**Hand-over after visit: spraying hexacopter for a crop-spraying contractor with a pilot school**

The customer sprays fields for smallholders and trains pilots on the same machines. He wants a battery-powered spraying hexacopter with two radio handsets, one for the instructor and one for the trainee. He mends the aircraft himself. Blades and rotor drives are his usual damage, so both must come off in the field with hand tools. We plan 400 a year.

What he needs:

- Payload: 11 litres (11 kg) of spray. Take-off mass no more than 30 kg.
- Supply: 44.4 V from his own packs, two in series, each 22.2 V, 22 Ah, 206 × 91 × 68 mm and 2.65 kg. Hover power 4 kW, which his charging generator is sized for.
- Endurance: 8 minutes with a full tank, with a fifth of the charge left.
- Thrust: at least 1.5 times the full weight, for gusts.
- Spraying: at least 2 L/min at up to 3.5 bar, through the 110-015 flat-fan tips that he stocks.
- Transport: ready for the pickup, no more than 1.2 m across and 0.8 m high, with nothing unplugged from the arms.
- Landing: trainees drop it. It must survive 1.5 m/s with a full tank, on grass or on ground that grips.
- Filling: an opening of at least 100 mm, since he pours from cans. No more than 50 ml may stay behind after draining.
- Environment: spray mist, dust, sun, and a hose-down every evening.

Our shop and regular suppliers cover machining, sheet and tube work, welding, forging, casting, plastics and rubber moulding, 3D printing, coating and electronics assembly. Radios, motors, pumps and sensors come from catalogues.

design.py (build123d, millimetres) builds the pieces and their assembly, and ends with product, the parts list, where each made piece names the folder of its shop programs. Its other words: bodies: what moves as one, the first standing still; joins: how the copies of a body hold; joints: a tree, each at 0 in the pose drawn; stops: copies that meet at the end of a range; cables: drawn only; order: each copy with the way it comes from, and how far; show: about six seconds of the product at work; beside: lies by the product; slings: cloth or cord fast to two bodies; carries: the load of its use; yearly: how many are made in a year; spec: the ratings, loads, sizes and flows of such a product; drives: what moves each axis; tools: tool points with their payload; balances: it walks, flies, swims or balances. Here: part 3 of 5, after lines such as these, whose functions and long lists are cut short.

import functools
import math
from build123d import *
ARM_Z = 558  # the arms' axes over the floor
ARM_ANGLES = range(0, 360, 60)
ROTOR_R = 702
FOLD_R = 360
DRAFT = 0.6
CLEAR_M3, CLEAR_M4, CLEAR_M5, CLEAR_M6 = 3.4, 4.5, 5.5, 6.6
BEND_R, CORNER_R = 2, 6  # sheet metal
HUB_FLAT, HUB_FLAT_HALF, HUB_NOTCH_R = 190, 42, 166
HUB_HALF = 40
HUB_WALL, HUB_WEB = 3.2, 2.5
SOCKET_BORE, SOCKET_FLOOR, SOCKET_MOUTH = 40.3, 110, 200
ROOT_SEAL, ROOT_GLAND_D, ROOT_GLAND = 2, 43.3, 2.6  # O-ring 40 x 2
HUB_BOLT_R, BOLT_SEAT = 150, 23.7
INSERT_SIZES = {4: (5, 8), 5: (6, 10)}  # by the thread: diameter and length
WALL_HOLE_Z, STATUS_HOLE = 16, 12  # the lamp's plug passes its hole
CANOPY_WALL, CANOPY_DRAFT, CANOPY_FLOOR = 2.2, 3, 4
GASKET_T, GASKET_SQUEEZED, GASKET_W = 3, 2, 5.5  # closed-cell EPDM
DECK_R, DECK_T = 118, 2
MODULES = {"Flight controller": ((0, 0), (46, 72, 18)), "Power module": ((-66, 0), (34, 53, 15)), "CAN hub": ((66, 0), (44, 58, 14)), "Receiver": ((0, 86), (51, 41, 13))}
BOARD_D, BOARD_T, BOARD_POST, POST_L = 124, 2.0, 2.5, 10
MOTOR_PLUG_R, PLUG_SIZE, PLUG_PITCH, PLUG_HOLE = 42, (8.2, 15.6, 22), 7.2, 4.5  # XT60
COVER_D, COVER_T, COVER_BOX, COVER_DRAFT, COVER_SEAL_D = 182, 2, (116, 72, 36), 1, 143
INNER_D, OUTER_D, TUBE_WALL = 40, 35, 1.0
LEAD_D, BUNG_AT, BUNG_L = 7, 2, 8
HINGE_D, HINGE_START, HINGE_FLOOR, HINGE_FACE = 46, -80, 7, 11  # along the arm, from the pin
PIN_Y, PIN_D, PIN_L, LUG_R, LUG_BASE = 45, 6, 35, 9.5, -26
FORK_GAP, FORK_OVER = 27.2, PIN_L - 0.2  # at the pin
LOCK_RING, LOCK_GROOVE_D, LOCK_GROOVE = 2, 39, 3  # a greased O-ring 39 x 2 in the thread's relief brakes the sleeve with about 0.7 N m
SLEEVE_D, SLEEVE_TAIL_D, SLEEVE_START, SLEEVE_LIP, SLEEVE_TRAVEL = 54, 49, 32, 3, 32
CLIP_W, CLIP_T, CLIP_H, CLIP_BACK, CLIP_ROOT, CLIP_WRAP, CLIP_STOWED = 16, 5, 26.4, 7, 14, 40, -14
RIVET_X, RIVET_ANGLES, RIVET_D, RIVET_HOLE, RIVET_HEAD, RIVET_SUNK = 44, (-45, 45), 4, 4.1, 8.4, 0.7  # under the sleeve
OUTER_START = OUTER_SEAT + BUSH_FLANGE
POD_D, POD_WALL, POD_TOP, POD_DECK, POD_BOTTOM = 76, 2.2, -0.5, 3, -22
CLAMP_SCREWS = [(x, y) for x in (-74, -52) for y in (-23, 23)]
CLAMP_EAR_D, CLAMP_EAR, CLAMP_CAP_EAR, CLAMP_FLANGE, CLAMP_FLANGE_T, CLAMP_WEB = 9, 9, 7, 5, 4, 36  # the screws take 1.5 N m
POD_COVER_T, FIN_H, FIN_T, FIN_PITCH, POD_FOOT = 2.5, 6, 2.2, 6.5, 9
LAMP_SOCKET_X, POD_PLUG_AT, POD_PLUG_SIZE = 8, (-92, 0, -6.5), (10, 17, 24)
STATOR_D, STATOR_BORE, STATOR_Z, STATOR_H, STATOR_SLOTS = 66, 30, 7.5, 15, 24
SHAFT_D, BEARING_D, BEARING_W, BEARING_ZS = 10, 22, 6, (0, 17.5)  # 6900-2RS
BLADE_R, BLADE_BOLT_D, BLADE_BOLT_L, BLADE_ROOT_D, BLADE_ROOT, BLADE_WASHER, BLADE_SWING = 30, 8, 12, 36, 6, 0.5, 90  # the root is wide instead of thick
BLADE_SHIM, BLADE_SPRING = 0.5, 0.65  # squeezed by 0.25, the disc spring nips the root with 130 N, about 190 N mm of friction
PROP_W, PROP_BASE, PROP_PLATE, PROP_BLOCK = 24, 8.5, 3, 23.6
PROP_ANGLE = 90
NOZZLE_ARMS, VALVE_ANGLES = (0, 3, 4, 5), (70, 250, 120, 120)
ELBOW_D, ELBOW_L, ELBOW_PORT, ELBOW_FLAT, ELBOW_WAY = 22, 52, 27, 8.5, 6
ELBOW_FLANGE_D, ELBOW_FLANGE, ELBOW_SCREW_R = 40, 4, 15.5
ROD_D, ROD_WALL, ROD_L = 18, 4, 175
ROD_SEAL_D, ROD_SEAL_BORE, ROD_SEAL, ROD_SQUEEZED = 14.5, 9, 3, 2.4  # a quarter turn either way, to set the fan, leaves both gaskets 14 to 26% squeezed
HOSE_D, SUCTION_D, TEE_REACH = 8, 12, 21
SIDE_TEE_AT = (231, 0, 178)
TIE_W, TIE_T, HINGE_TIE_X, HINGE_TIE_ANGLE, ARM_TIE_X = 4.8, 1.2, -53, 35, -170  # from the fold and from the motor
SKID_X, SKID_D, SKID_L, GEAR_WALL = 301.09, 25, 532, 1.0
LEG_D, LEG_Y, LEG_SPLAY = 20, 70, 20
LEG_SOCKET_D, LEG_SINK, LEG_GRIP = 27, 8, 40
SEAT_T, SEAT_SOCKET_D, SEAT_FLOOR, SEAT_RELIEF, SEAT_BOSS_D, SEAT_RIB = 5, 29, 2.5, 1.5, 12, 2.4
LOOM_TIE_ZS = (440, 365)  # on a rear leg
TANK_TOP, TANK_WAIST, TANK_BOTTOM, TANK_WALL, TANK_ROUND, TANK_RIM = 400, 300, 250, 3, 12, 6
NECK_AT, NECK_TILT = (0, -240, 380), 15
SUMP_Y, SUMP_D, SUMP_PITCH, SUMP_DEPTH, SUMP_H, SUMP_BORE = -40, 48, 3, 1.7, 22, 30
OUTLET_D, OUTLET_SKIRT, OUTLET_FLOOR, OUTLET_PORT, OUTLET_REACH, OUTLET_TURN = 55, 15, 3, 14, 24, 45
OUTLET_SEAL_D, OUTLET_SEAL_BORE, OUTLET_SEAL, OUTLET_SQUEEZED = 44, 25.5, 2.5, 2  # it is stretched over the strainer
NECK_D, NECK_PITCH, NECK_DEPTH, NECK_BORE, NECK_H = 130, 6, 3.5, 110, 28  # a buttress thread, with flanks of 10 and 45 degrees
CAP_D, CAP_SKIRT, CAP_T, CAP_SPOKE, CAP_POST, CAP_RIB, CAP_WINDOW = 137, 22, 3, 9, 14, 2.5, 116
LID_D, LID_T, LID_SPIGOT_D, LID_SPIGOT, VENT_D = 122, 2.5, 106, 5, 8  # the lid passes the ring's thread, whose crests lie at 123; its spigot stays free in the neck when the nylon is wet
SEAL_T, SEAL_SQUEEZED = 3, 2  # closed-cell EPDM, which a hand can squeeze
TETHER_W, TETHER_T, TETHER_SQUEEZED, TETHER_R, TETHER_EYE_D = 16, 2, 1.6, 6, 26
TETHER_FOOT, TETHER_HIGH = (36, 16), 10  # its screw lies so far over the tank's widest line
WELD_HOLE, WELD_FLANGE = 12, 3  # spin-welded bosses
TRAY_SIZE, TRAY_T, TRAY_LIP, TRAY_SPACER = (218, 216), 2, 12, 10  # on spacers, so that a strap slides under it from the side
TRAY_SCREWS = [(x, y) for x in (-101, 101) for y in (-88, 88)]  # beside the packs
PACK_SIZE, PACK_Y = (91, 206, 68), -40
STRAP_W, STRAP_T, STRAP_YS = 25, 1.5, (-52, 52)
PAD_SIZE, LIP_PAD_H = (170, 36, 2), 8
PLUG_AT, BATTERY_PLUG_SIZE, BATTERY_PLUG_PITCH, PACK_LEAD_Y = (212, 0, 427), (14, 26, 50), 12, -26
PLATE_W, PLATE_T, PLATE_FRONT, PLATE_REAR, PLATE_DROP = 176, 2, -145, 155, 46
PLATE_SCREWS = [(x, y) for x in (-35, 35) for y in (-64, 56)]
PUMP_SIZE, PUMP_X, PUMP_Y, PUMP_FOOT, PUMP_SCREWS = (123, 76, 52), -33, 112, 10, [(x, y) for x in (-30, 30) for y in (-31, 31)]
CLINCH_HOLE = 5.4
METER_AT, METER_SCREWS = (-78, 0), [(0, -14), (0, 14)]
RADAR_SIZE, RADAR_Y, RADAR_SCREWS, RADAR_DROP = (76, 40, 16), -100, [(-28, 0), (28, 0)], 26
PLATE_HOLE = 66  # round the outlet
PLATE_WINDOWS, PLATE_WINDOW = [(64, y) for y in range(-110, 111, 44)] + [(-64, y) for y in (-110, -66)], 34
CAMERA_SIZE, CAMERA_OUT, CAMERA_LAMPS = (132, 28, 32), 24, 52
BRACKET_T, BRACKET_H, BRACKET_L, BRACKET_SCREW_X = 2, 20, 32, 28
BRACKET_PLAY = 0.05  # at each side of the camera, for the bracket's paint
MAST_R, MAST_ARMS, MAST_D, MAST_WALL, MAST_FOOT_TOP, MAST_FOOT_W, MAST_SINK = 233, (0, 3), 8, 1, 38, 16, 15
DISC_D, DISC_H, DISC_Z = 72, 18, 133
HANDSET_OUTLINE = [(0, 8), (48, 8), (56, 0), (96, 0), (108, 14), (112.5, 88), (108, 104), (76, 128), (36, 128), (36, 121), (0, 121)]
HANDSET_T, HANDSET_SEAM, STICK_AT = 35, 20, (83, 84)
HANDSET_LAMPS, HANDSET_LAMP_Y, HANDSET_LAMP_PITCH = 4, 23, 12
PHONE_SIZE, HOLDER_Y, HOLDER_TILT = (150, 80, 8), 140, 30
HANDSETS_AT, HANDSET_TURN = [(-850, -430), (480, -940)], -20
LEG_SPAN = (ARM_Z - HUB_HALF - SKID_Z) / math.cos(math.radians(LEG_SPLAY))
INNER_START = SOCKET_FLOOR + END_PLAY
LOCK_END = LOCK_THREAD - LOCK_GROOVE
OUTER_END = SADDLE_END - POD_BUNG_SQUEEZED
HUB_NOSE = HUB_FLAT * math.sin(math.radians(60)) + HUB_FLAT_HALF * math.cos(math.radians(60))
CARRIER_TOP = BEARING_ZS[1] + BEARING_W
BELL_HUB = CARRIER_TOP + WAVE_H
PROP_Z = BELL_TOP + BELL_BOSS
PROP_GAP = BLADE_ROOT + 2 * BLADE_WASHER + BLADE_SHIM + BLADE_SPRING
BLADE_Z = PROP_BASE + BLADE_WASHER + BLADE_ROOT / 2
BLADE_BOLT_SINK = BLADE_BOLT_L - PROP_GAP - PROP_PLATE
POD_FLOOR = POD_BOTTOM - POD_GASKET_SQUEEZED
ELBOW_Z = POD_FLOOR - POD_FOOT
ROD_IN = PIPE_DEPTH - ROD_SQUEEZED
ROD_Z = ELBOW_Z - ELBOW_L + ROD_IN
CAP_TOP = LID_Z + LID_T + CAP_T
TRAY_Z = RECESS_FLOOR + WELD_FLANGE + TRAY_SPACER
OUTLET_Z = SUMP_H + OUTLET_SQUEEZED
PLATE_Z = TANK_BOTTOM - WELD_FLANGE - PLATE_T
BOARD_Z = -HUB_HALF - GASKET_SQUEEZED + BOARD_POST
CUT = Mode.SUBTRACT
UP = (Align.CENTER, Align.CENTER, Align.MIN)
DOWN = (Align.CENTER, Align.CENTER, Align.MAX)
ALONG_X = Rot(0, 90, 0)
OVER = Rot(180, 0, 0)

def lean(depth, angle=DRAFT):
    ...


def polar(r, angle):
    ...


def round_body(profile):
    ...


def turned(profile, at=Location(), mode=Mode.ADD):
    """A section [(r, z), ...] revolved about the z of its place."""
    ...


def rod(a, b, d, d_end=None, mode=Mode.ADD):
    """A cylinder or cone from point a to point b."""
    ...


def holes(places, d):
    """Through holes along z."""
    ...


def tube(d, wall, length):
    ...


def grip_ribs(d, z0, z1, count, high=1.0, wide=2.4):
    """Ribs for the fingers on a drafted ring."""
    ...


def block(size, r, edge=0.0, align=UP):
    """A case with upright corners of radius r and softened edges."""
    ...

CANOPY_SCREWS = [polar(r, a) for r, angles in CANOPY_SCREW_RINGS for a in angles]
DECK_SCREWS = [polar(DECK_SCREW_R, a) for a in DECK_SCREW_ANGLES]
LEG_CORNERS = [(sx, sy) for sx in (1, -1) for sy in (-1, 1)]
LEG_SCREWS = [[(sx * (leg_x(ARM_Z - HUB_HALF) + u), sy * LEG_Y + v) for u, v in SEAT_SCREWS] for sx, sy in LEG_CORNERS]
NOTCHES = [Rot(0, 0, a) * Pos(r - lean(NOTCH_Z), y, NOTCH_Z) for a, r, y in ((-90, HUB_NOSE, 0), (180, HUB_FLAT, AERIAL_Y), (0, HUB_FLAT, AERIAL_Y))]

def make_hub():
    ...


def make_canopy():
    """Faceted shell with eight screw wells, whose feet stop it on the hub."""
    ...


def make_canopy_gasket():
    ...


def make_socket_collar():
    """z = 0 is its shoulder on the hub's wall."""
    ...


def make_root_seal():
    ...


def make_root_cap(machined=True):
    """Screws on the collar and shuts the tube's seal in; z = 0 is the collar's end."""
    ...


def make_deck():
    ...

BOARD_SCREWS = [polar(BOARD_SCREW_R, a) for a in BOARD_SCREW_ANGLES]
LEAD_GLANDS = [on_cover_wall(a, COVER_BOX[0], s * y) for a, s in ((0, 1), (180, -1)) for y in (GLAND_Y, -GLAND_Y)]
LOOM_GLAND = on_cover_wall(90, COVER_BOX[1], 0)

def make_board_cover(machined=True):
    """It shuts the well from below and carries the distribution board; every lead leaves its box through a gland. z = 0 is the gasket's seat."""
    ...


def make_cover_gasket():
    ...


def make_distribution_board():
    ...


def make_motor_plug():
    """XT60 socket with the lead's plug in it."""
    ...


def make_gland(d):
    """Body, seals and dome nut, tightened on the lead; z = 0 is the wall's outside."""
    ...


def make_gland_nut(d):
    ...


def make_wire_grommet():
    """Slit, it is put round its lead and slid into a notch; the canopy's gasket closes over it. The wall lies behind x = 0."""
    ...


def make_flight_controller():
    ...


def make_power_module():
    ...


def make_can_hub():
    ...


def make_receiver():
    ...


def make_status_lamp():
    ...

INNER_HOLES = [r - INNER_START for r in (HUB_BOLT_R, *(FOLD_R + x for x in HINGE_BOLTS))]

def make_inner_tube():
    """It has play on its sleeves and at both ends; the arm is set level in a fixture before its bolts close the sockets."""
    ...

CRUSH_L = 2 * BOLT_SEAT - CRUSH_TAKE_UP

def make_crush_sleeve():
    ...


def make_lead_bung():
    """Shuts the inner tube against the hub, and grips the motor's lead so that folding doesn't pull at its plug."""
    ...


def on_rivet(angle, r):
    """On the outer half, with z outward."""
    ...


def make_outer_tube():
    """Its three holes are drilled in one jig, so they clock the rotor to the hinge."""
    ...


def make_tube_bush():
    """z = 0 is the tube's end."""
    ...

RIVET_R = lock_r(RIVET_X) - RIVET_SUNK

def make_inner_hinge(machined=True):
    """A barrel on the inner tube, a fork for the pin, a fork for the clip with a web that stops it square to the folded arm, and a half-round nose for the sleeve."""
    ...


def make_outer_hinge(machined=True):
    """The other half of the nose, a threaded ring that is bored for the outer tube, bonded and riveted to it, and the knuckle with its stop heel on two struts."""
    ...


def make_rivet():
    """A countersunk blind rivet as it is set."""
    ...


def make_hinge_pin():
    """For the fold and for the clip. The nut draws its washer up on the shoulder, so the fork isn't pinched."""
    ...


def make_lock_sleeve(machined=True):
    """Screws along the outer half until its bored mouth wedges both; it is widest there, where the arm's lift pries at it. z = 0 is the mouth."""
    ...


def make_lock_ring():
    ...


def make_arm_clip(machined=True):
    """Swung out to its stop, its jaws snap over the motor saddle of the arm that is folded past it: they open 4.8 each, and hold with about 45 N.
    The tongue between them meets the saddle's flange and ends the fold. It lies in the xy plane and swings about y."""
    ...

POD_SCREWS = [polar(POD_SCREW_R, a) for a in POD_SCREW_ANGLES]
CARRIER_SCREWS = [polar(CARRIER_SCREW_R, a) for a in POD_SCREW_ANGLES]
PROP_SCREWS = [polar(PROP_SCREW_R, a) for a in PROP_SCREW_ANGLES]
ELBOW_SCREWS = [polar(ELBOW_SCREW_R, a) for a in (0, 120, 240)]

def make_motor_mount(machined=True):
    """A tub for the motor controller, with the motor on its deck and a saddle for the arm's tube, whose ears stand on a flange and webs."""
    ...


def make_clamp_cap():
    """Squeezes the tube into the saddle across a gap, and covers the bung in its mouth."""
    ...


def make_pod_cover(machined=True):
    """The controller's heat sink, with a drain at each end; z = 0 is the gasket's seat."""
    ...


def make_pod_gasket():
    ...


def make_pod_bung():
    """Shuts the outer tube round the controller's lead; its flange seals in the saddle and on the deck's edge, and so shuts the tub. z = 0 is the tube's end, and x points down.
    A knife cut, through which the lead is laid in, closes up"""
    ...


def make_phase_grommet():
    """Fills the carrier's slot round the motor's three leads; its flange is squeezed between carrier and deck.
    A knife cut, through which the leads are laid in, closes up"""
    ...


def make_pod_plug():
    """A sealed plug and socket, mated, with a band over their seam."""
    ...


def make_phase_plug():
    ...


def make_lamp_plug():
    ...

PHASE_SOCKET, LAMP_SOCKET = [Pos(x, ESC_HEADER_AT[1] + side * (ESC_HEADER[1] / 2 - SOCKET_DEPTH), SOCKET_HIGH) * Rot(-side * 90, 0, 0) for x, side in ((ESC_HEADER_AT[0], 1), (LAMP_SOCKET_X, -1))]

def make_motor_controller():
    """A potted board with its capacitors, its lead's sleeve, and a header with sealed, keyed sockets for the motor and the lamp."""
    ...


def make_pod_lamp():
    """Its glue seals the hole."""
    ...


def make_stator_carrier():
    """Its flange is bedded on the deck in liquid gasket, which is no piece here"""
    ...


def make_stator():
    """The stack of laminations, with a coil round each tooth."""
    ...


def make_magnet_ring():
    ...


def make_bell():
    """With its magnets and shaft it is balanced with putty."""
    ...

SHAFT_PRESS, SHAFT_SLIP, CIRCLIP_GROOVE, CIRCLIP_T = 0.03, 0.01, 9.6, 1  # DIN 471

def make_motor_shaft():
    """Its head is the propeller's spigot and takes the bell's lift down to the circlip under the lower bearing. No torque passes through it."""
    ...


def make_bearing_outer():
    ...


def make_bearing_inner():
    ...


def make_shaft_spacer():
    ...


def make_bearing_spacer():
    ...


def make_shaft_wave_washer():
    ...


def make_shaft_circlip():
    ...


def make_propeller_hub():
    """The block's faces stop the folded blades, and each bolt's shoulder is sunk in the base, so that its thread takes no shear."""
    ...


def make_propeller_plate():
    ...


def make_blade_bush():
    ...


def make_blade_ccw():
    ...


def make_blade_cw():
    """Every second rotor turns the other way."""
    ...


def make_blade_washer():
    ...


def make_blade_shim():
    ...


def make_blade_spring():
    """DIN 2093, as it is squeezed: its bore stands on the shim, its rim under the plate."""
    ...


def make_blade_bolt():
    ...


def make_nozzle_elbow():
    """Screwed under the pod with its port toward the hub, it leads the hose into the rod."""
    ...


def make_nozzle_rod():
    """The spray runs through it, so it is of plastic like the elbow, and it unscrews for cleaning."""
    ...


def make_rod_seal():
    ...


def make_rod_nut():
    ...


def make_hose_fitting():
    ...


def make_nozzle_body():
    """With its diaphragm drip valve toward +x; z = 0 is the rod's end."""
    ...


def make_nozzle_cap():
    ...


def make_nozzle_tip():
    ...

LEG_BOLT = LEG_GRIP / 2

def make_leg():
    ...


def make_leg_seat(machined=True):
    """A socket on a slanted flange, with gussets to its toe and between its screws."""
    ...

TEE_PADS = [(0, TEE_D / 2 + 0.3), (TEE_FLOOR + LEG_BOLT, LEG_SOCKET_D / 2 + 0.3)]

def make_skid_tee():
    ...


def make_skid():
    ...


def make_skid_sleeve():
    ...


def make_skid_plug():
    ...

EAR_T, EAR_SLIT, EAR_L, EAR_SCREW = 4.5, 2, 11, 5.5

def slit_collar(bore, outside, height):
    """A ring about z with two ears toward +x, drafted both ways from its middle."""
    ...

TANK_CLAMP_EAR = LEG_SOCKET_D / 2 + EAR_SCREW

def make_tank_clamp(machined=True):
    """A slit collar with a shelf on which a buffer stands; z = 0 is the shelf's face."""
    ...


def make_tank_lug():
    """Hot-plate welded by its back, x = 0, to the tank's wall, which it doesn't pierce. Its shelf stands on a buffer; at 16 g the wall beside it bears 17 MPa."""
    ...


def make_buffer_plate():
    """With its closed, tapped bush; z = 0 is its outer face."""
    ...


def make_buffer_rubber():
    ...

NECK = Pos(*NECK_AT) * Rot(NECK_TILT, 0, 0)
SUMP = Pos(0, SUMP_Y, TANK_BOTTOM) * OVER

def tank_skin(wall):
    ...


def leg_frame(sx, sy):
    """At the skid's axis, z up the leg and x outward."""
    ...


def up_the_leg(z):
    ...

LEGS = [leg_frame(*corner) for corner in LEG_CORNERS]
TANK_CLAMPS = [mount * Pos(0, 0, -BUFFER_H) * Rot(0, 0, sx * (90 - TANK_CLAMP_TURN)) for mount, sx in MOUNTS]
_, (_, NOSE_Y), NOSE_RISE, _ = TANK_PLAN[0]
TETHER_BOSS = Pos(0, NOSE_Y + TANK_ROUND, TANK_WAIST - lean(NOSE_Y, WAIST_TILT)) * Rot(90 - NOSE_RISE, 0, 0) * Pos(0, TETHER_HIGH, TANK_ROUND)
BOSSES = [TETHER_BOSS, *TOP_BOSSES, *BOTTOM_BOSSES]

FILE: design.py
OUTLET = SUMP * Pos(0, 0, OUTLET_Z) * Rot(0, 0, OUTLET_TURN)


def make_tank():
    """Both threaded necks are moulded on, and their ends are opened afterwards."""
    with BuildPart() as p:
        add(tank_skin(0))
        add(tank_skin(TANK_WALL), mode=CUT)
        for places, d in ((BOSSES, WELD_HOLE), ([SUMP * Pos(0, 0, SUMP_H)], SUMP_BORE), ([NECK * Pos(0, 0, NECK_H)], NECK_BORE)):
            with Locations(*places):
                Cylinder(d / 2, 2 * TANK_WALL + 2, mode=CUT)
    return p.part


def make_tank_boss():
    with BuildPart() as p:
        turned([(0, -9), (WELD_HOLE / 2 - 1, -9), (WELD_HOLE / 2 - 0.05, -8), (WELD_HOLE / 2 - 0.05, 0), (9, 0), (9, WELD_FLANGE), (2.5, WELD_FLANGE), (2.5, -7), (0, -7)])
    return p.part


def make_tank_outlet():
    """A cap with an elbow and a strainer basket, which unscrews to drain the tank and to be rinsed. z = 0 is its seal's seat."""
    r, b, basket = OUTLET_D / 2, SUMP_D / 2, SUMP_BORE / 2 - 2
    with BuildPart() as p:
        turned([(0, -32), (basket - 2, -32), (basket, -30), (basket, 0), (b, 0), (b, -OUTLET_SKIRT), (r, -OUTLET_SKIRT), (r, OUTLET_FLOOR), (12, OUTLET_FLOOR), (12, OUTLET_PORT + 9), (9, OUTLET_PORT + 12), (0, OUTLET_PORT + 12)])
        grip_ribs(OUTLET_D, -OUTLET_SKIRT, OUTLET_FLOOR - 1, 12, 1.5, 3)
        rod((0, 0, OUTLET_PORT), (0, OUTLET_REACH, OUTLET_PORT), 19)
        rod((0, 0, -29), (0, 0, OUTLET_PORT + 6.5), 18, mode=CUT)
        rod((0, 0, OUTLET_PORT), (0, OUTLET_REACH, OUTLET_PORT), SUCTION_D, mode=CUT)
        with Locations((0, 0, -15)), PolarLocations(basket - 2, 8):
            Box(6, 3, 26, mode=CUT)
    return p.part


def make_outlet_seal():
    with BuildPart() as p:
        add(tube(OUTLET_SEAL_D, (OUTLET_SEAL_D - OUTLET_SEAL_BORE) / 2, OUTLET_SEAL))
    return p.part


def make_cap_seal():
    with BuildPart() as p:
        add(tube(LID_D - 1, (LID_D - 1 - NECK_BORE) / 2, SEAL_T))
    return p.part


def make_cap_lid(machined=True):
    with BuildPart() as p:
        Cylinder(LID_D / 2, LID_T, align=UP)
        rod((0, 0, LID_T), (0, 0, LID_T + CAP_T + TETHER_T + 0.2), CAP_POST, CAP_POST - 0.3)
        r = LID_SPIGOT_D / 2
        turned([(r - 2, 0), (r - 1.8, -LID_SPIGOT), (r - 0.2, -LID_SPIGOT), (r, -SEAL_T), (r, 0)])
        if machined:
            holes([(0, 0)], VENT_D)
        else:
            rod((0, 0, 0), (0, 0, 8), 6.2, 5.8, CUT)
    return p.part


def make_cap_ring():
    """Its rim presses the lid on the seal, and three spokes keep the lid with it; z = 0 is their underside."""
    with BuildPart() as p:
        with BuildSketch():
            Circle(CAP_D / 2 - 1)
            Circle(CAP_WINDOW / 2, mode=CUT)
            with PolarLocations(CAP_WINDOW / 4, 3, 30):
                Rectangle(CAP_WINDOW / 2 + 2, CAP_SPOKE)
            Circle(CAP_POST / 2 + 5)
            Circle(CAP_POST / 2 + 0.2, mode=CUT)
        extrude(amount=CAP_T)
        b = NECK_D / 2
        turned([(b, 0), (b + lean(CAP_SKIRT), -CAP_SKIRT), (CAP_D / 2, -CAP_SKIRT), (CAP_D / 2 - 0.4, CAP_T - 1), (CAP_D / 2 - 1.4, CAP_T), (b, CAP_T)])
        grip_ribs(CAP_D, -CAP_SKIRT, CAP_T - 1.5, 18, CAP_RIB, 3.5)
    return p.part


# The tether's underside runs from the lid's post to a corner, and from there down to its boss
TETHER = NECK * Pos(0, 0, CAP_TOP)
TETHER_BEND = 90 - NECK_TILT - NOSE_RISE
TETHER_END = (TETHER.inverse() * TETHER_BOSS * Pos(0, 0, WELD_FLANGE)).position
TETHER_DOWN = -TETHER_END.Z / math.sin(math.radians(TETHER_BEND))
TETHER_OUT = -TETHER_END.Y - TETHER_DOWN * math.cos(math.radians(TETHER_BEND))
TETHER_CORNER = lean(TETHER_R, TETHER_BEND / 2)


def tether_eye(length):
    """One end of the strap, flat, from its hole toward -y."""
    with BuildSketch(mode=Mode.PRIVATE) as s:
        Rectangle(TETHER_W, length, align=(Align.CENTER, Align.MAX))
        Circle(TETHER_EYE_D / 2)
        Circle(CAP_POST / 2 + 0.3, mode=CUT)
    return s.sketch


def tether_foot(length):
    """The other, from its hole toward +y."""
    with BuildSketch(mode=Mode.PRIVATE) as s:
        Rectangle(TETHER_W, length, align=(Align.CENTER, Align.MIN))
        SlotOverall(*TETHER_FOOT)
        Circle(CLEAR_M5 / 2, mode=CUT)
    return s.sketch


def make_cap_tether():
    """An eye that turns on the lid's post, and a foot that is screwed to the tank's nose; z = 0 is the eye's underside."""
    top, centre = TETHER_OUT - TETHER_CORNER, Axis((0, TETHER_CORNER - TETHER_OUT, -TETHER_R), (1, 0, 0))
    with BuildPart() as p:
        extrude(tether_eye(top), amount=TETHER_T)
        with BuildSketch(Plane.XZ.offset(top)):
            Rectangle(TETHER_W, TETHER_T, align=(Align.CENTER, Align.MIN))
        revolve(axis=centre, revolution_arc=TETHER_BEND)
        extrude(Pos(TETHER_END) * Rot(TETHER_BEND, 0, 0) * tether_foot(TETHER_DOWN - TETHER_CORNER), amount=TETHER_T)
    return p.part


def make_vent():
    with BuildPart() as p:
        turned([(1, -7), (VENT_D / 2, -7), (VENT_D / 2, 0), (10, 0), (10, 3), (8, 5), (1, 5)])
    return p.part


STRAP_X = PACK_SIZE[0] + 0.5 + STRAP_T / 2


def tray_cut_outs():
    """Notches for the straps, slots for air, and the screws' holes."""
    with BuildSketch(mode=Mode.PRIVATE) as s:
        with Locations(*[(side * (STRAP_X + 14), y) for side in (-1, 1) for y in STRAP_YS]):
            RectangleRounded(32, STRAP_W + 6, 2)
        for side in (-1, 1):
            with Locations((side * 40, 0)), GridLocations(0, 18, 1, 9):
                SlotOverall(58, 6, rotation=side * 30)
        with Locations(*TRAY_SCREWS):
            Circle(CLEAR_M5 / 2)
    return s.sketch

def make_battery_tray():
    """A lip at each end keeps the packs from sliding along."""
    w, l = TRAY_SIZE
    with BuildPart() as p:
        with BuildSketch(Plane.YZ):
            with Locations((0, TRAY_LIP)):
                RectangleRounded(l, 2 * TRAY_LIP, BEND_R + TRAY_T)
                RectangleRounded(l - 2 * TRAY_T, 2 * (TRAY_LIP - TRAY_T), BEND_R, mode=CUT)
            split(bisect_by=Plane.XZ.offset(-TRAY_LIP))
        extrude(amount=w / 2, both=True)
        fillet(p.edges().filter_by(Axis.Y).group_by(Axis.Z)[-1], CORNER_R)
        extrude(tray_cut_outs(), amount=TRAY_T, mode=CUT)
    return p.part


def make_tray_spacer():
    return tube(10, 2.35, TRAY_SPACER)


def make_battery_pad():
    with BuildPart() as p:
        with BuildSketch():
            RectangleRounded(*PAD_SIZE[:2], 5)
        extrude(amount=PAD_SIZE[2])
    return p.part


def make_lip_pad():
    """Keeps the packs' pouches off the tray's lip."""
    with BuildPart() as p:
        with BuildSketch():
            RectangleRounded(PAD_SIZE[0], LIP_PAD_H, 2)
        extrude(amount=PAD_SIZE[2])
    return p.part


def make_battery_pack():
    with BuildPart() as p:
        add(block(PACK_SIZE, 5, 3))
    return p.part


def make_battery_strap():
    """z = 0 is the tray's underside."""
    w, h = 2 * STRAP_X - STRAP_T, TRAY_T + PAD_SIZE[2] + PACK_SIZE[2]
    with BuildPart() as p:
        with BuildSketch(Plane.XZ), Locations((0, h / 2)):
            RectangleRounded(w + 2 * STRAP_T, h + 2 * STRAP_T, 1 + STRAP_T)
            RectangleRounded(w, h, 1, mode=CUT)
        extrude(amount=STRAP_W / 2, both=True)
    return p.part


def make_battery_plug():
    """QS8 plug and socket, mated."""
    with BuildPart() as p:
        add(block(BATTERY_PLUG_SIZE, 3, 1, Align.CENTER))
        with GridLocations(BATTERY_PLUG_SIZE[0], 0, 2, 1), Locations(*[(0, 0, z) for z in (-15, -11, -7, 7, 11, 15)]):
            Box(1, 12, 1.5, mode=CUT)
    return p.part


PLATE_HOLES = [(PLATE_SCREWS, CLEAR_M5), ([(PUMP_X + x, PUMP_Y + y) for x, y in PUMP_SCREWS], CLINCH_HOLE), ([(x, RADAR_Y + y) for x, y in RADAR_SCREWS], CLEAR_M4),
               ([(METER_AT[0] + x, METER_AT[1] + y) for x, y in METER_SCREWS], CLEAR_M4), ([(0, SUMP_Y)], PLATE_HOLE), (PLATE_WINDOWS, PLATE_WINDOW)]


def make_pump_plate():
    with BuildPart() as p:
        with BuildSketch(Plane.YZ) as s:
            inner, low = PLATE_FRONT + PLATE_T, PLATE_T - PLATE_DROP
            Polygon((PLATE_REAR, 0), (PLATE_REAR, PLATE_T), (PLATE_FRONT, PLATE_T), (PLATE_FRONT, low), (inner, low), (inner, 0), align=None)
            fillet(s.vertices().sort_by_distance((inner, 0))[0], BEND_R)
            fillet(s.vertices().sort_by_distance((PLATE_FRONT, PLATE_T))[0], BEND_R + PLATE_T)
        extrude(amount=PLATE_W / 2, both=True)
        fillet(p.edges().filter_by(Axis.Z).group_by(Axis.Y)[-1] + p.edges().filter_by(Axis.Y).group_by(Axis.Z)[0], CORNER_R)
        for places, d in PLATE_HOLES:
            holes(places, d)
        for x, _ in RADAR_SCREWS:
            rod((x, PLATE_FRONT, -RADAR_DROP), (x, inner, -RADAR_DROP), CLEAR_M4, mode=CUT)
    return p.part


UNIT_THREAD = 8
PUMP_AXIS, PUMP_PORTS = PUMP_SIZE[2] / 2 + 2, 45


def unit_holes(places):
    with Locations(*places):
        Cylinder(2, UNIT_THREAD, align=UP, mode=CUT)


def make_pump():
    """Foot, motor and diaphragm head; z = 0 is the foot's face."""
    l, w, h = PUMP_SIZE
    with BuildPart() as p:
        add(block((96, w - 4, PUMP_FOOT), 6))
        turned([(0, -l / 2), (20, -l / 2), (24, 4 - l / 2), (24, 15), (0, 15)], Pos(0, 0, PUMP_AXIS) * ALONG_X)
        add(Pos(15, 0, PUMP_AXIS) * ALONG_X * block((48, 52, l / 2 - 15), 10, 2))
        rod((PUMP_PORTS, -w / 2, PUMP_AXIS), (PUMP_PORTS, w / 2, PUMP_AXIS), 18)
        for s, d in ((-1, SUCTION_D), (1, HOSE_D)):
            rod((PUMP_PORTS, s * w / 2, PUMP_AXIS), (PUMP_PORTS, s * 20, PUMP_AXIS), d, mode=CUT)
        turned([(0, -l / 2), (4.05, -l / 2), (4.05, -50), (13, -50), (13, 5), (4.05, 5), (4.05, 18), (12, 18), (12, 30), (0, 30)], Pos(0, 0, PUMP_AXIS) * ALONG_X, CUT)
        holes(PUMP_SCREWS, CLEAR_M4)
    return p.part


def make_pump_rotor():
    """With the eccentric that works the diaphragm."""
    with BuildPart() as p:
        turned([(0, -60), (4, -60), (4, -49.95), (12.5, -49.95), (12.5, 4.95), (4, 4.95), (4, 28), (0, 28)], ALONG_X)
        rod((20, 0, 1.5), (28, 0, 1.5), 19)
    return p.part


METER_AXIS, METER_L = 19, 70


def make_flow_meter():
    with BuildPart() as p:
        add(block((26, 40, 30), 6, 1))
        rod((0, -METER_L / 2, METER_AXIS), (0, METER_L / 2, METER_AXIS), 19)
        rod((0, -METER_L / 2, METER_AXIS), (0, METER_L / 2, METER_AXIS), SUCTION_D, mode=CUT)
        unit_holes(METER_SCREWS)
    return p.part


def make_radar():
    l, w, h = RADAR_SIZE
    with BuildPart() as p:
        add(block((l, w, h - 3), 6, 1))
        add(Pos(0, 0, h - 6) * block((l - 10, w - 8, 6), 5, 2))
        unit_holes(RADAR_SCREWS)
    return p.part


def hose_tie(d):
    """A cable tie round a tube of diameter d along z, and round a hose, or a loom as thick, on its +x side."""
    reach = (d + HOSE_D) / 2
    side = math.degrees(math.acos((d - HOSE_D) / 2 / reach))
    with BuildPart() as p:
        with BuildSketch():
            for grow, mode in ((TIE_T, Mode.ADD), (0, CUT)):
                with BuildSketch(mode=mode):
                    big, small = polar(d / 2 + grow, side), polar(HOSE_D / 2 + grow, side)
                    Polygon((big[0], -big[1]), (reach + small[0], -small[1]), (reach + small[0], small[1]), big, align=None)
                    Circle(d / 2 + grow)
                    with Locations((reach, 0)):
                        Circle(HOSE_D / 2 + grow)
        extrude(amount=TIE_W / 2, both=True)
        with Locations((reach + HOSE_D / 2 + 2.6, 0)):
            Box(4.5, 6, TIE_W + 2)
    return p.part


def make_hinge_tie():
    return hose_tie(HINGE_D)


def make_arm_tie():
    return hose_tie(OUTER_D)


def make_loom_tie():
    return hose_tie(LEG_D)


def make_hose_tee():
    with BuildPart() as p:
        for d, mode in ((14.5, Mode.ADD), (HOSE_D, CUT)):
            rod((-TEE_REACH, 0, 0), (TEE_REACH, 0, 0), d, mode=mode)
            rod((0, 0, 0), (0, TEE_REACH, 0), d - 0.2 * (mode == Mode.ADD), mode=mode)
    return p.part


# ---- Camera and masts
BRACKET_W = CAMERA_SIZE[0] + 2 * (BRACKET_PLAY + BRACKET_T)


def make_camera_bracket():
    """A U whose back lies on y = 0."""
    t = BRACKET_T
    with BuildPart() as p:
        with BuildSketch():
            with Locations((0, -BRACKET_L)):
                RectangleRounded(BRACKET_W, 2 * BRACKET_L, BEND_R + t)
                RectangleRounded(BRACKET_W - 2 * t, 2 * (BRACKET_L - t), BEND_R, mode=CUT)
            split(bisect_by=Plane.XZ.offset(BRACKET_L), keep=Keep.BOTTOM)
        extrude(amount=BRACKET_H / 2, both=True)
        fillet(p.edges().filter_by(Axis.X).group_by(Axis.Y)[0], CORNER_R)
        rod((-BRACKET_W, -CAMERA_OUT, 0), (BRACKET_W, -CAMERA_OUT, 0), CLEAR_M4, mode=CUT)
        for x in (-BRACKET_SCREW_X, BRACKET_SCREW_X):
            rod((x, 1, 0), (x, -t - 1, 0), CLEAR_M4, mode=CUT)
    return p.part


def make_camera():
    """It looks along z, with a lamp at each side of its lens."""
    w, deep, high = CAMERA_SIZE
    with BuildPart() as p:
        add(block((w, high, deep), 9, 2, Align.CENTER))
        with BuildSketch(Plane.XY.offset(deep / 2 - 1.5)):
            SlotOverall(w - 8, high - 10)
        extrude(amount=2, mode=CUT)
        with Locations((0, high / 2, -2)):
            add(Rot(90, 0, 0) * block((w - 30, 10, 3), 4, align=Align.CENTER), mode=CUT)
        for s in (-1, 1):
            rod((s * w / 2, 0, 0), (s * (w / 2 - UNIT_THREAD), 0, 0), 4, mode=CUT)
    return p.part


def make_camera_lens():
    with BuildPart() as p:
        turned([(0, 0), (9.5, 0), (9.5, 2), (6, 3.6), (0, 4.2)])
    return p.part


MAST_RING_D = INNER_D + 5
MAST_EAR = MAST_RING_D / 2 + EAR_SCREW


def mast_core():
    r, floor, out = MAST_D / 2 + 0.05, MAST_FOOT_TOP - MAST_SINK, MAST_SINK + 40
    return Rot(0, -90, 0) * round_body([(0, floor), (r, floor), (r + lean(out), floor + out), (0, floor + out)])


def make_mast_foot(machined=True):
    """A slit collar with its ears down (+x) and a post for the mast."""
    with BuildPart() as p:
        turned([(0, 0), (7.5, 0), (7.5, MAST_RING_D / 2 + 2), (6.5, MAST_FOOT_TOP), (0, MAST_FOOT_TOP)], Rot(0, -90, 0))
        slit_collar(INNER_D, MAST_RING_D, MAST_FOOT_W)
        add(mast_core(), mode=CUT)
        if machined:
            rod((MAST_EAR, -10, 0), (MAST_EAR, 10, 0), CLEAR_M4, mode=CUT)
    return p.part


DISC_SINK = 10
MAST_L = DISC_Z + DISC_SINK - 8 - MAST_FOOT_TOP + MAST_SINK


def make_mast():
    with BuildPart() as p:
        add(tube(MAST_D, MAST_WALL, MAST_L))
    return p.part


def make_satellite_antenna():
    with BuildPart() as p:
        Cylinder(DISC_D / 2, DISC_H, align=UP)
        fillet(p.edges().sort_by(Axis.Z)[-1], 9)
        fillet(p.edges().sort_by(Axis.Z)[0], 5)
        rod((0, 0, -8), (0, 0, 0), MAST_D + 4, MAST_D + 8)
        rod((0, 0, -8), (0, 0, DISC_SINK - 8), MAST_D + 0.1, mode=CUT)
    return p.part


# ---- Handsets
HOLDER = Pos(0, HOLDER_Y, HANDSET_T - 6) * Rot(HOLDER_TILT, 0, 0)


def make_handset():
    """Case of two shells, sticks in their bezels, switches, the charge lamps' windows, aerials and the phone clamp."""
    t, (w, high, thick) = HANDSET_T, PHONE_SIZE
    with BuildPart() as p:
        with BuildSketch() as s:
            Polygon(*HANDSET_OUTLINE[1:-1], *[(-x, y) for x, y in reversed(HANDSET_OUTLINE[1:-1])], align=None)
            fillet([v for v in s.vertices() if abs(v.X) > 40], 12)
        extrude(amount=t)
        chamfer(p.edges().group_by(Axis.Z)[-1] + p.edges().group_by(Axis.Z)[0], 2.5)
        with BuildSketch(Plane.XY.offset(HANDSET_SEAM)):
            add(s.sketch)
            add(offset(s.sketch, -0.6, mode=Mode.PRIVATE), mode=CUT)
        extrude(amount=0.8, mode=CUT)
        with Locations((0, 85, t)):
            Box(68, 100, 8, mode=CUT)
        with Locations((0, HANDSET_LAMP_Y, t)), GridLocations(HANDSET_LAMP_PITCH, 0, HANDSET_LAMPS, 1):
            Cylinder(1.5, 2, mode=CUT)
        for side in (-1, 1):
            x, y = side * STICK_AT[0], STICK_AT[1]
            rod((x, y, t), (x, y, t + 1.2), 40, 38)
            add(Pos(x, y, t - 7) * block((28, 24, 9), 4), mode=CUT)
            turned([(0, -8), (11, -8), (9, -3), (2.5, 0), (2.5, 12), (4.5, 13), (4.5, 24), (0, 25)], Pos(x, y, t))
            add(Pos(side * 50, 103, t - 1) * block((18, 9, 4), 4))
            rod((side * 56, 84, t - 1), (side * 56, 84, t + 2), 8)
            rod((side * 67, 124, t - 10), (side * 67, 136, t - 7), 4, 5.5)
            rod((side * 29, 38, t - 2), (side * 29, 119, t - 2), 6)
            rod((side * 42, 122, t - 12), (side * 42, HOLDER_Y + 6, t - 8), 11)
            rod((side * 42, 122, 10), (side * 117, 247, 62), 9, 7)
        with Locations(HOLDER):
            add(Pos(0, high / 2, -6) * block((w + 8, high, 6), 3))
            add(Pos(0, high + 12, -6) * block((60, 34, 6), 3))
            for side in (-1, 1):
                add(Pos(side * (w / 2 + 2.5), high / 2, -1) * block((5, high - 4, thick + 2), 2))
                add(Pos(side * 18, high + 13, -1) * block((10, 18, 4), 2))
                add(Pos(side * 42, -2, -6) * block((14, 6, thick + 6), 2))
            add(Pos(0, high / 2, 0) * block((w + 0.4, high, thick + 5), 1), mode=CUT)
    return p.part


def make_handset_key():
    with BuildPart() as p:
        Cylinder(5.5, 2.5, align=UP)
        fillet(p.edges().sort_by(Axis.Z)[-1], 1.2)
    return p.part


def make_phone():
    with BuildPart() as p:
        add(block(PHONE_SIZE, 8, 1.5))
    return p.part


# ---- Standard parts
def key_socket(across, top, deep):
    with BuildSketch(Plane.XY.offset(top), mode=Mode.PRIVATE) as s:
        RegularPolygon(across / 2, 6, major_radius=False)
    extrude(s.sketch, amount=-deep, mode=CUT)


def make_screw(name):
    """ISO 4762 cap screws, ISO 7380 button screws and screws for plastics, by their names."""
    kind, size = name.split()
    d, l = map(float, size.lstrip("M").split("x"))
    r = d / 2
    head = {"ISO4762": [(0.75 * d + 0.5, 0), (0.75 * d + 0.5, 0.9 * d), (0.65 * d + 0.5, d), (0, d)],
            "ISO7380": [(0.95 * d, 0), (0.95 * d, 0.1 * d), (0.75 * d, 0.35 * d), (0.45 * d, 0.55 * d), (0, 0.55 * d)],
            "TAPPING": [(0.95 * d, 0), (0.95 * d, 0.45 * d), (0.6 * d, 0.8 * d), (0, 0.8 * d)]}[kind]
    with BuildPart() as p:
        turned([(0, -l), (0.38 * d, -l), (r, 0.12 * d - l), (r, 0), *head])
        key_socket(0.62 * d, head[-1][1], 0.35 * d)
    return p.part


# ISO 7379, by the shoulder's diameter: thread, pitch, length of the end, the undercut's diameter and width, the head's diameter and height, key
SHOULDER_SCREWS = {6: (5, 0.8, 9.5, 3.86, 2.4, 10, 4.5, 3), 8: (6, 1, 11, 4.58, 2.5, 13, 5.5, 4)}


def shoulder_screw(d, l):
    """Its shoulder seats on z = 0."""
    thread_d, _, end, neck, undercut, head, high, key = SHOULDER_SCREWS[d]
    r, t = d / 2 - 0.02, thread_d / 2
    with BuildPart() as p:
        turned([(0, -end), (t - 0.5, -end), (t, 0.5 - end), (t, -undercut), (neck / 2, -undercut), (neck / 2, 0), (r, 0), (r, l),
                (head / 2, l), (head / 2, l + high - 0.5), (head / 2 - 0.5, l + high), (0, l + high)])
        key_socket(key, l + high, 0.8 * key)
    return p.part


NUTS = {4: (7, 3.2, 5), 5: (8, 4.7, 6.2)}  # ISO 10511: across flats, hexagon's height, whole height


def make_nut(d):
    across, hexagon, high = NUTS[d]
    with BuildPart() as p:
        with BuildSketch():
            RegularPolygon(across / 2, 6, major_radius=False)
        extrude(amount=hexagon)
        rod((0, 0, hexagon), (0, 0, high), across - 0.5, across - 1.5)
        holes([(0, 0)], d)
    return p.part


def make_insert(d):
    outside, length = INSERT_SIZES[d]
    with BuildPart() as p:
        Cylinder(outside / 2, length, align=DOWN)
        holes([(0, 0)], d)
    return p.part


def make_clinch_nut():
    with BuildPart() as p:
        turned([(2, -0.9), (CLINCH_HOLE / 2, -0.9), (CLINCH_HOLE / 2, 0), (3.95, 0), (3.95, 2), (2, 2)])
    return p.part


def make_clip_washer():
    return tube(11, 2.4, 0.5)


WASHERS = {4: (4.3, 9, 0.8), 5: (5.3, 10, 1), 6: (6.4, 12, 1.6)}  # ISO 7089: bore, outside, thickness


def make_washer(d):
    bore, outside, t = WASHERS[d]
    return tube(outside, (outside - bore) / 2, t)


# ---- Places
def spot(place, x=0, y=0, z=0):
    return tuple(round(v, 2) for v in (place * Pos(x, y, z)).position)


def way(place, x=0, y=0, z=0):
    return tuple(round(v, 5) for v in (place * Pos(x, y, z)).position - place.position)


HUB = Pos(0, 0, ARM_Z)
HUB_TOP, HUB_UNDER = HUB * Pos(0, 0, HUB_HALF), HUB * Pos(0, 0, -HUB_HALF)
BOARD, COVER = HUB * Pos(0, 0, BOARD_Z), HUB_UNDER * Pos(0, 0, -GASKET_SQUEEZED)
DECK_TOP = HUB_TOP * Pos(0, 0, DECK_T)
ARMS = [HUB * Rot(0, 0, a) for a in ARM_ANGLES]
FOLDS = [arm * Pos(FOLD_R, 0, 0) for arm in ARMS]
PODS = [arm * Pos(ROTOR_R, 0, 0) for arm in ARMS]
PROPS = [pod * Pos(0, 0, PROP_Z) * Rot(0, 0, PROP_ANGLE) for pod in PODS]
BLADES = [prop * Rot(0, 0, a) * Pos(BLADE_R, 0, BLADE_Z) for prop in PROPS for a in (0, 180)]
ARM_BOLTS = [arm * Pos(INNER_START + x, 0, 0) for arm in ARMS for x in INNER_HOLES]
ARM_GRIP = BOLT_SEAT + WASHERS[4][2]
FORK_FACE = FORK_OVER / 2 + 0.03
PINS = [fold * Pos(0, y, FORK_FACE - PIN_L) for fold in FOLDS for y in (PIN_Y, -PIN_Y)]
CLIP_DROP = 0.3
RIVETS = [fold * on_rivet(a, RIVET_R) for fold in FOLDS for a in RIVET_ANGLES]
POD_PLUGS = [pod * Pos(*POD_PLUG_AT) * ALONG_X for pod in PODS]
POD_FLOORS = [pod * Pos(0, 0, POD_FLOOR) for pod in PODS]
ELBOWS = [PODS[k] * Pos(0, 0, ELBOW_Z) for k in NOZZLE_ARMS]
FITTINGS = [elbow * Pos(-ELBOW_FLAT, 0, -ELBOW_PORT) * Rot(0, -90, 0) for elbow in ELBOWS]
NOZZLES = [Pos(*spot(PODS[k], z=ROD_Z - ROD_L)) * Rot(0, 0, a) for k, a in zip(NOZZLE_ARMS, VALVE_ANGLES)]
ROD_ENDS = [end for nozzle in NOZZLES for end in (nozzle * Pos(0, 0, ROD_L) * OVER, nozzle)]  # z points along the rod
HINGE_TIES = [FOLDS[k] * Pos(HINGE_TIE_X, 0, 0) * Rot(HINGE_TIE_ANGLE, 0, 0) * ALONG_X for k in NOZZLE_ARMS]
ARM_TIES = [PODS[k] * Pos(ARM_TIE_X, 0, 0) * ALONG_X for k in NOZZLE_ARMS]
LOOM_TIES = [LEGS[1] * up_the_leg(z) * Rot(0, 0, 90) for z in LOOM_TIE_ZS]
SEATS = [leg * Pos(0, 0, LEG_SPAN) for leg in LEGS]
SKIDS = [leg_frame(sx, 0) * Rot(90, 0, 0) for sx in (1, -1)]
SKID_ENDS = [skid * turn * Pos(0, 0, SKID_L / 2) for skid in SKIDS for turn in (Location(), OVER)]
LEG_BOLTS = [place for leg, seat in zip(LEGS, SEATS) for place in ((seat * Pos(0, 0, -LEG_SINK - LEG_BOLT) * Rot(90, 0, 0), SEAT_SOCKET_D / 2 - 0.05), (leg * Pos(0, 0, TEE_PADS[1][0]) * ALONG_X, TEE_PADS[1][1]))]
SKID_BOLTS = [(leg * ALONG_X, TEE_PADS[0][1]) for leg in LEGS]
MASTS = [ARMS[k] * Pos(MAST_R, 0, 0) for k in MAST_ARMS]
EARS = [clamp * Pos(TANK_CLAMP_EAR, 0, 0) * Rot(sx * 90, 0, 0) for clamp, (sx, _) in zip(TANK_CLAMPS, LEG_CORNERS)] + [mast * Pos(0, 0, -MAST_EAR) * Rot(90, 0, 0) for mast in MASTS]
PINCHES = [(place, EAR_SLIT / 2 + EAR_T) for place in EARS]
TRAY = Pos(0, PACK_Y, TRAY_Z)
PACKS = [Pos(s * PACK_SIZE[0] / 2, PACK_Y, TRAY_Z + TRAY_T + PAD_SIZE[2]) for s in (1, -1)]
PLATE = Pos(0, 0, PLATE_Z)
PUMP = PLATE * Pos(PUMP_X, PUMP_Y, 0) * Rot(0, 180, 0)
METER = PLATE * Pos(*METER_AT) * OVER
RADARS = [PLATE * Pos(0, RADAR_Y, 0) * OVER, PLATE * Pos(0, PLATE_FRONT, -RADAR_DROP) * Rot(90, 0, 0)]
BRACKET = HUB * Pos(0, lean(WALL_HOLE_Z) - HUB_NOSE, WALL_HOLE_Z) * Rot(-DRAFT, 0, 0)
CAMERA = BRACKET * Pos(0, -CAMERA_OUT, 0) * Rot(90, 0, 0)
STATUS = Rot(0, 0, 180) * BRACKET * Rot(90, 0, 0)
NOSE_WALL = HUB_WALL - 2 * lean(WALL_HOLE_Z - HUB_WEB / 4) + 0.06
WIRE_GROMMETS = [HUB * place for place in NOTCHES]
UNIT_SCREWS = [unit * Pos(x, y, -PLATE_T) * OVER for unit, places in ((METER, METER_SCREWS), (RADARS[0], RADAR_SCREWS), (RADARS[1], RADAR_SCREWS)) for x, y in places]
CAMERA_SCREWS = [CAMERA * Rot(0, s * 90, 0) * Pos(0, 0, BRACKET_W / 2) for s in (1, -1)]
INSERTS = [HUB_TOP * Pos(*p) for p in CANOPY_SCREWS + DECK_SCREWS] + [HUB_UNDER * Pos(*p) * OVER for p in DECK_SCREWS]
SEAT_INSERTS = [HUB_UNDER * Pos(*p) * OVER for screws in LEG_SCREWS for p in screws]
PLUGS = [Pos(s * PLUG_AT[0], *PLUG_AT[1:]) for s in (1, -1)]
HOSE_TEES = [Pos(at) * Rot(0, 0, 180) for at in (spot(PUMP, PUMP_PORTS, PUMP_SIZE[1], PUMP_AXIS), *[(s * SIDE_TEE_AT[0], *SIDE_TEE_AT[1:]) for s in (1, -1)])]
HANDSETS = [Pos(*at) * Rot(0, 0, HANDSET_TURN) for at in HANDSETS_AT]

if __name__ == "__main__":
    inner_tube, outer_tube, root_cap, inner_hinge, outer_hinge = make_inner_tube(), make_outer_tube(), make_root_cap(), make_inner_hinge(), make_outer_hinge()
    hinge_pin, lock_sleeve, arm_clip, clip_washer = make_hinge_pin(), make_lock_sleeve(), make_arm_clip(), make_clip_washer()
    motor_mount, clamp_cap, pod_cover, controller, pod_lamp = make_motor_mount(), make_clamp_cap(), make_pod_cover(), make_motor_controller(), make_pod_lamp()
    carrier, stator, magnet_ring, bell, shaft = make_stator_carrier(), make_stator(), make_magnet_ring(), make_bell(), make_motor_shaft()
    outer_ring, inner_ring, spacer, wave_washer, circlip = make_bearing_outer(), make_bearing_inner(), make_shaft_spacer(), make_shaft_wave_washer(), make_shaft_circlip()
    prop_hub, prop_plate, blade_ccw, blade_cw, blade_washer, blade_bolt = make_propeller_hub(), make_propeller_plate(), make_blade_ccw(), make_blade_cw(), make_blade_washer(), make_blade_bolt()
    elbow, nozzle_rod, fitting, nozzle_body, nozzle_cap, nozzle_tip = make_nozzle_elbow(), make_nozzle_rod(), make_hose_fitting(), make_nozzle_body(), make_nozzle_cap(), make_nozzle_tip()
    leg_tube, leg_seat, skid_tee, skid_tube, skid_sleeve, skid_plug = make_leg(), make_leg_seat(), make_skid_tee(), make_skid(), make_skid_sleeve(), make_skid_plug()
    tank_clamp, tank_boss, pack, strap, battery_plug, motor_plug = make_tank_clamp(), make_tank_boss(), make_battery_pack(), make_battery_strap(), make_battery_plug(), make_motor_plug()
    mast_foot, mast_rod, antenna, radar, hose_tee, lens = make_mast_foot(), make_mast(), make_satellite_antenna(), make_radar(), make_hose_tee(), make_camera_lens()
    handset, key, phone, insert, nut, pad = make_handset(), make_handset_key(), make_phone(), make_insert(4), make_nut(4), make_battery_pad()
    hinge_tie, arm_tie, loom_tie, wire_grommet, bung = make_hinge_tie(), make_arm_tie(), make_loom_tie(), make_wire_grommet(), make_lead_bung()
    crush_sleeve, arm_washer, pin_washer = make_crush_sleeve(), make_washer(4), make_washer(5)
    blade_bush, blade_shim, blade_spring, tube_bush, rivet, lip_pad = make_blade_bush(), make_blade_shim(), make_blade_spring(), make_tube_bush(), make_rivet(), make_lip_pad()
    seat_insert, lead_gland, gland_nut, tray_spacer, clinch_nut = make_insert(5), make_gland(16), make_gland_nut(16), make_tray_spacer(), make_clinch_nut()
    screw, pin_nut, bearing_spacer, collar, root_seal = functools.cache(make_screw), make_nut(5), make_bearing_spacer(), make_socket_collar(), make_root_seal()
    pod_gasket, pod_bung, phase_grommet, pod_plug, phase_plug, lamp_plug = make_pod_gasket(), make_pod_bung(), make_phase_grommet(), make_pod_plug(), make_phase_plug(), make_lamp_plug()
    lock_ring, rod_seal, rod_nut = make_lock_ring(), make_rod_seal(), make_rod_nut()
    tank_lug, buffer_plate, buffer_rubber, buffer_washer = make_tank_lug(), make_buffer_plate(), make_buffer_rubber(), make_washer(6)

    def under(place, seat):
        return place * Pos(0, 0, -seat) * OVER

    assembly = Compound(children=[
        HUB * make_hub(),  # Hub-1
        *[place * insert for place in INSERTS],  # Insert
        *[place * seat_insert for place in SEAT_INSERTS],  # Seat insert
        HUB_TOP * make_canopy_gasket(),  # Canopy gasket-1
        HUB_TOP * Pos(0, 0, GASKET_SQUEEZED) * make_canopy(),  # Canopy-1
        *[HUB_TOP * Pos(x, y, CANOPY_FLOOR) * screw("ISO7380 M4x12") for x, y in CANOPY_SCREWS],  # Canopy screw
        HUB_TOP * make_deck(),  # Deck-1
        *[DECK_TOP * Pos(*p) * screw("ISO7380 M4x10") for p in DECK_SCREWS],  # Deck screw
        DECK_TOP * Pos(*MODULES["Flight controller"][0]) * make_flight_controller(),  # Flight controller-1
        DECK_TOP * Pos(*MODULES["Power module"][0]) * make_power_module(),  # Power module-1
        DECK_TOP * Pos(*MODULES["CAN hub"][0]) * make_can_hub(),  # CAN hub-1
        DECK_TOP * Pos(*MODULES["Receiver"][0]) * make_receiver(),  # Receiver-1
        STATUS * make_status_lamp(),  # Status lamp-1
        COVER * make_board_cover(),  # Board cover-1
        COVER * make_cover_gasket(),  # Cover gasket-1
        *[under(COVER * Pos(*p), COVER_T) * screw("ISO7380 M4x12") for p in DECK_SCREWS],  # Cover screw
        *[COVER * place * lead_gland for place in LEAD_GLANDS],  # Lead gland
        *[COVER * place * gland_nut for place in LEAD_GLANDS],  # Lead gland nut
        COVER * LOOM_GLAND * make_gland(20),  # Loom gland-1
        COVER * LOOM_GLAND * make_gland_nut(20),  # Loom gland nut-1
        *[place * wire_grommet for place in WIRE_GROMMETS],  # Wire grommet
        BOARD * make_distribution_board(),  # Distribution board-1
        *[BOARD * Pos(x, y, BOARD_T) * screw("TAPPING 2.9x9.5") for x, y in BOARD_SCREWS],  # Board screw
        *[BOARD * Rot(0, 0, a) * Pos(MOTOR_PLUG_R, 0, BOARD_T) * motor_plug for a in ARM_ANGLES],  # Motor plug
        BRACKET * make_camera_bracket(),  # Camera bracket-1
        *[BRACKET * Pos(s * BRACKET_SCREW_X, -BRACKET_T, 0) * Rot(90, 0, 0) * screw("ISO7380 M4x12") for s in (1, -1)],  # Bracket bolt
        *[BRACKET * Pos(s * BRACKET_SCREW_X, NOSE_WALL, 0) * Rot(-90, 0, 0) * nut for s in (1, -1)],  # Bracket nut
        CAMERA * make_camera(),  # Camera-1
        *[CAMERA * Pos(s * CAMERA_LAMPS, 0, CAMERA_SIZE[1] / 2 - 1.5) * lens for s in (-1, 0, 1)],  # Camera lens
        *[place * screw("ISO7380 M4x8") for place in CAMERA_SCREWS],  # Camera screw
        *[arm * Pos(INNER_START, 0, 0) * inner_tube for arm in ARMS],  # Inner tube

        *[arm * Pos(HUB_FLAT, 0, 0) * ALONG_X * collar for arm in ARMS],  # Socket collar
        *[arm * Pos(SOCKET_MOUTH - ROOT_GLAND / 2, 0, 0) * ALONG_X * root_seal for arm in ARMS],  # Root seal
        *[arm * Pos(SOCKET_MOUTH, 0, 0) * ALONG_X * root_cap for arm in ARMS],  # Root cap
        *[arm * Pos(SOCKET_FLOOR + BUNG_AT, 0, 0) * ALONG_X * bung for arm in ARMS],  # Lead bung
        *[place * Pos(0, 0, -CRUSH_L / 2) * crush_sleeve for place in ARM_BOLTS],  # Crush sleeve
        *[place * Pos(0, 0, z) * arm_washer for place in ARM_BOLTS for z in (BOLT_SEAT, -ARM_GRIP)],  # Arm washer
        *[place * Pos(0, 0, ARM_GRIP) * screw("ISO4762 M4x55") for place in ARM_BOLTS],  # Arm bolt
        *[under(place, ARM_GRIP) * nut for place in ARM_BOLTS],  # Arm nut
        *[fold * inner_hinge for fold in FOLDS],  # Inner hinge
        *[fold * outer_hinge for fold in FOLDS],  # Outer hinge
        *[place * hinge_pin for place in PINS],  # Hinge pin
        *[place * OVER * pin_washer for place in PINS],  # Pin washer
        *[under(place, WASHERS[5][2]) * pin_nut for place in PINS],  # Pin nut
        *[fold * Pos(SLEEVE_START, 0, 0) * ALONG_X * lock_sleeve for fold in FOLDS],  # Lock sleeve
        *[fold * Pos(LOCK_END + LOCK_GROOVE / 2, 0, 0) * ALONG_X * lock_ring for fold in FOLDS],  # Lock ring
        *[fold * Pos(0, -PIN_Y, -CLIP_DROP) * Rot(90, 0, 0) * arm_clip for fold in FOLDS],  # Arm clip
        *[fold * Pos(0, -PIN_Y, CLIP_H / 2 - CLIP_DROP) * clip_washer for fold in FOLDS],  # Clip washer
        *[fold * Pos(OUTER_START, 0, 0) * outer_tube for fold in FOLDS],  # Outer tube
        *[fold * Pos(OUTER_START, 0, 0) * ALONG_X * tube_bush for fold in FOLDS],  # Tube bush
        *[place * rivet for place in RIVETS],  # Arm rivet
        *[place * pod_plug for place in POD_PLUGS],  # Pod plug
        *[pod * Pos(OUTER_END, 0, 0) * ALONG_X * pod_bung for pod in PODS],  # Pod bung
        *[pod * motor_mount for pod in PODS],  # Motor mount
        *[pod * clamp_cap for pod in PODS],  # Clamp cap
        *[pod * Pos(x, y, CLAMP_CAP_EAR - POD_TOP) * screw("ISO4762 M4x16") for pod in PODS for x, y in CLAMP_SCREWS],  # Clamp screw
        *[floor * pod_cover for floor in POD_FLOORS],  # Pod cover
        *[floor * pod_gasket for floor in POD_FLOORS],  # Pod gasket
        *[under(floor * Pos(*p), POD_COVER_T) * screw("ISO7380 M3x10") for floor in POD_FLOORS for p in POD_SCREWS],  # Pod screw
        *[floor * controller for floor in POD_FLOORS],  # Motor controller
        *[floor * PHASE_SOCKET * phase_plug for floor in POD_FLOORS],  # Phase plug
        *[floor * LAMP_SOCKET * lamp_plug for floor in POD_FLOORS],  # Lamp plug
        *[pod * phase_grommet for pod in PODS],  # Phase grommet
        *[pod * pod_lamp for pod in PODS],  # Pod lamp
        *[pod * carrier for pod in PODS],  # Stator carrier
        *[under(pod * Pos(x, y, POD_TOP), POD_DECK) * screw("ISO4762 M4x8") for pod in PODS for x, y in CARRIER_SCREWS],  # Motor screw
        *[pod * Pos(0, 0, STATOR_Z) * stator for pod in PODS],  # Stator
        *[pod * Pos(0, 0, z) * outer_ring for pod in PODS for z in BEARING_ZS],  # Bearing outer ring
        *[pod * Pos(0, 0, z) * inner_ring for pod in PODS for z in BEARING_ZS],  # Bearing inner ring
        *[pod * Pos(0, 0, BEARING_ZS[0] + BEARING_W) * bearing_spacer for pod in PODS],  # Bearing spacer
        *[pod * Pos(0, 0, STATOR_Z) * magnet_ring for pod in PODS],  # Magnet ring
        *[pod * bell for pod in PODS],  # Bell
        *[pod * shaft for pod in PODS],  # Motor shaft
        *[pod * Pos(0, 0, BELL_HUB) * spacer for pod in PODS],  # Shaft spacer
        *[pod * Pos(0, 0, CARRIER_TOP) * wave_washer for pod in PODS],  # Shaft wave washer
        *[pod * Pos(0, 0, BEARING_ZS[0] - CIRCLIP_T) * circlip for pod in PODS],  # Shaft circlip
        *[prop * prop_hub for prop in PROPS],  # Propeller hub
        *[prop * Pos(0, 0, PROP_BASE + PROP_GAP) * prop_plate for prop in PROPS],  # Propeller plate
        *[prop * Pos(x, y, PROP_BASE + PROP_GAP + PROP_PLATE) * screw("ISO4762 M3x25") for prop in PROPS for x, y in PROP_SCREWS],  # Propeller screw
        *[place * blade_ccw for k, place in enumerate(BLADES) if k // 2 % 2 == 0],  # Blade CCW
        *[place * blade_cw for k, place in enumerate(BLADES) if k // 2 % 2 == 1],  # Blade CW
        *[place * blade_bush for place in BLADES],  # Blade bush
        *[place * Pos(0, 0, z) * blade_washer for place in BLADES for z in (-BLADE_ROOT / 2 - BLADE_WASHER, BLADE_ROOT / 2)],  # Blade washer
        *[place * Pos(0, 0, BLADE_ROOT / 2 + BLADE_WASHER) * blade_shim for place in BLADES],  # Blade shim
        *[place * Pos(0, 0, BLADE_ROOT / 2 + BLADE_WASHER + BLADE_SHIM) * blade_spring for place in BLADES],  # Blade spring
        *[place * Pos(0, 0, PROP_BASE - BLADE_BOLT_SINK - BLADE_Z) * blade_bolt for place in BLADES],  # Blade bolt
        *[place * elbow for place in ELBOWS],  # Nozzle elbow
        *[under(place * Pos(*p), ELBOW_FLANGE) * screw("ISO7380 M4x12") for place in ELBOWS for p in ELBOW_SCREWS],  # Elbow screw
        *[place * fitting for place in FITTINGS],  # Hose fitting
        *[place * nozzle_rod for place in NOZZLES],  # Nozzle rod
        *[end * Pos(0, 0, -ROD_SQUEEZED) * rod_seal for end in ROD_ENDS],  # Rod seal
        *[end * Pos(0, 0, ROD_IN) * rod_nut for end in ROD_ENDS],  # Rod nut
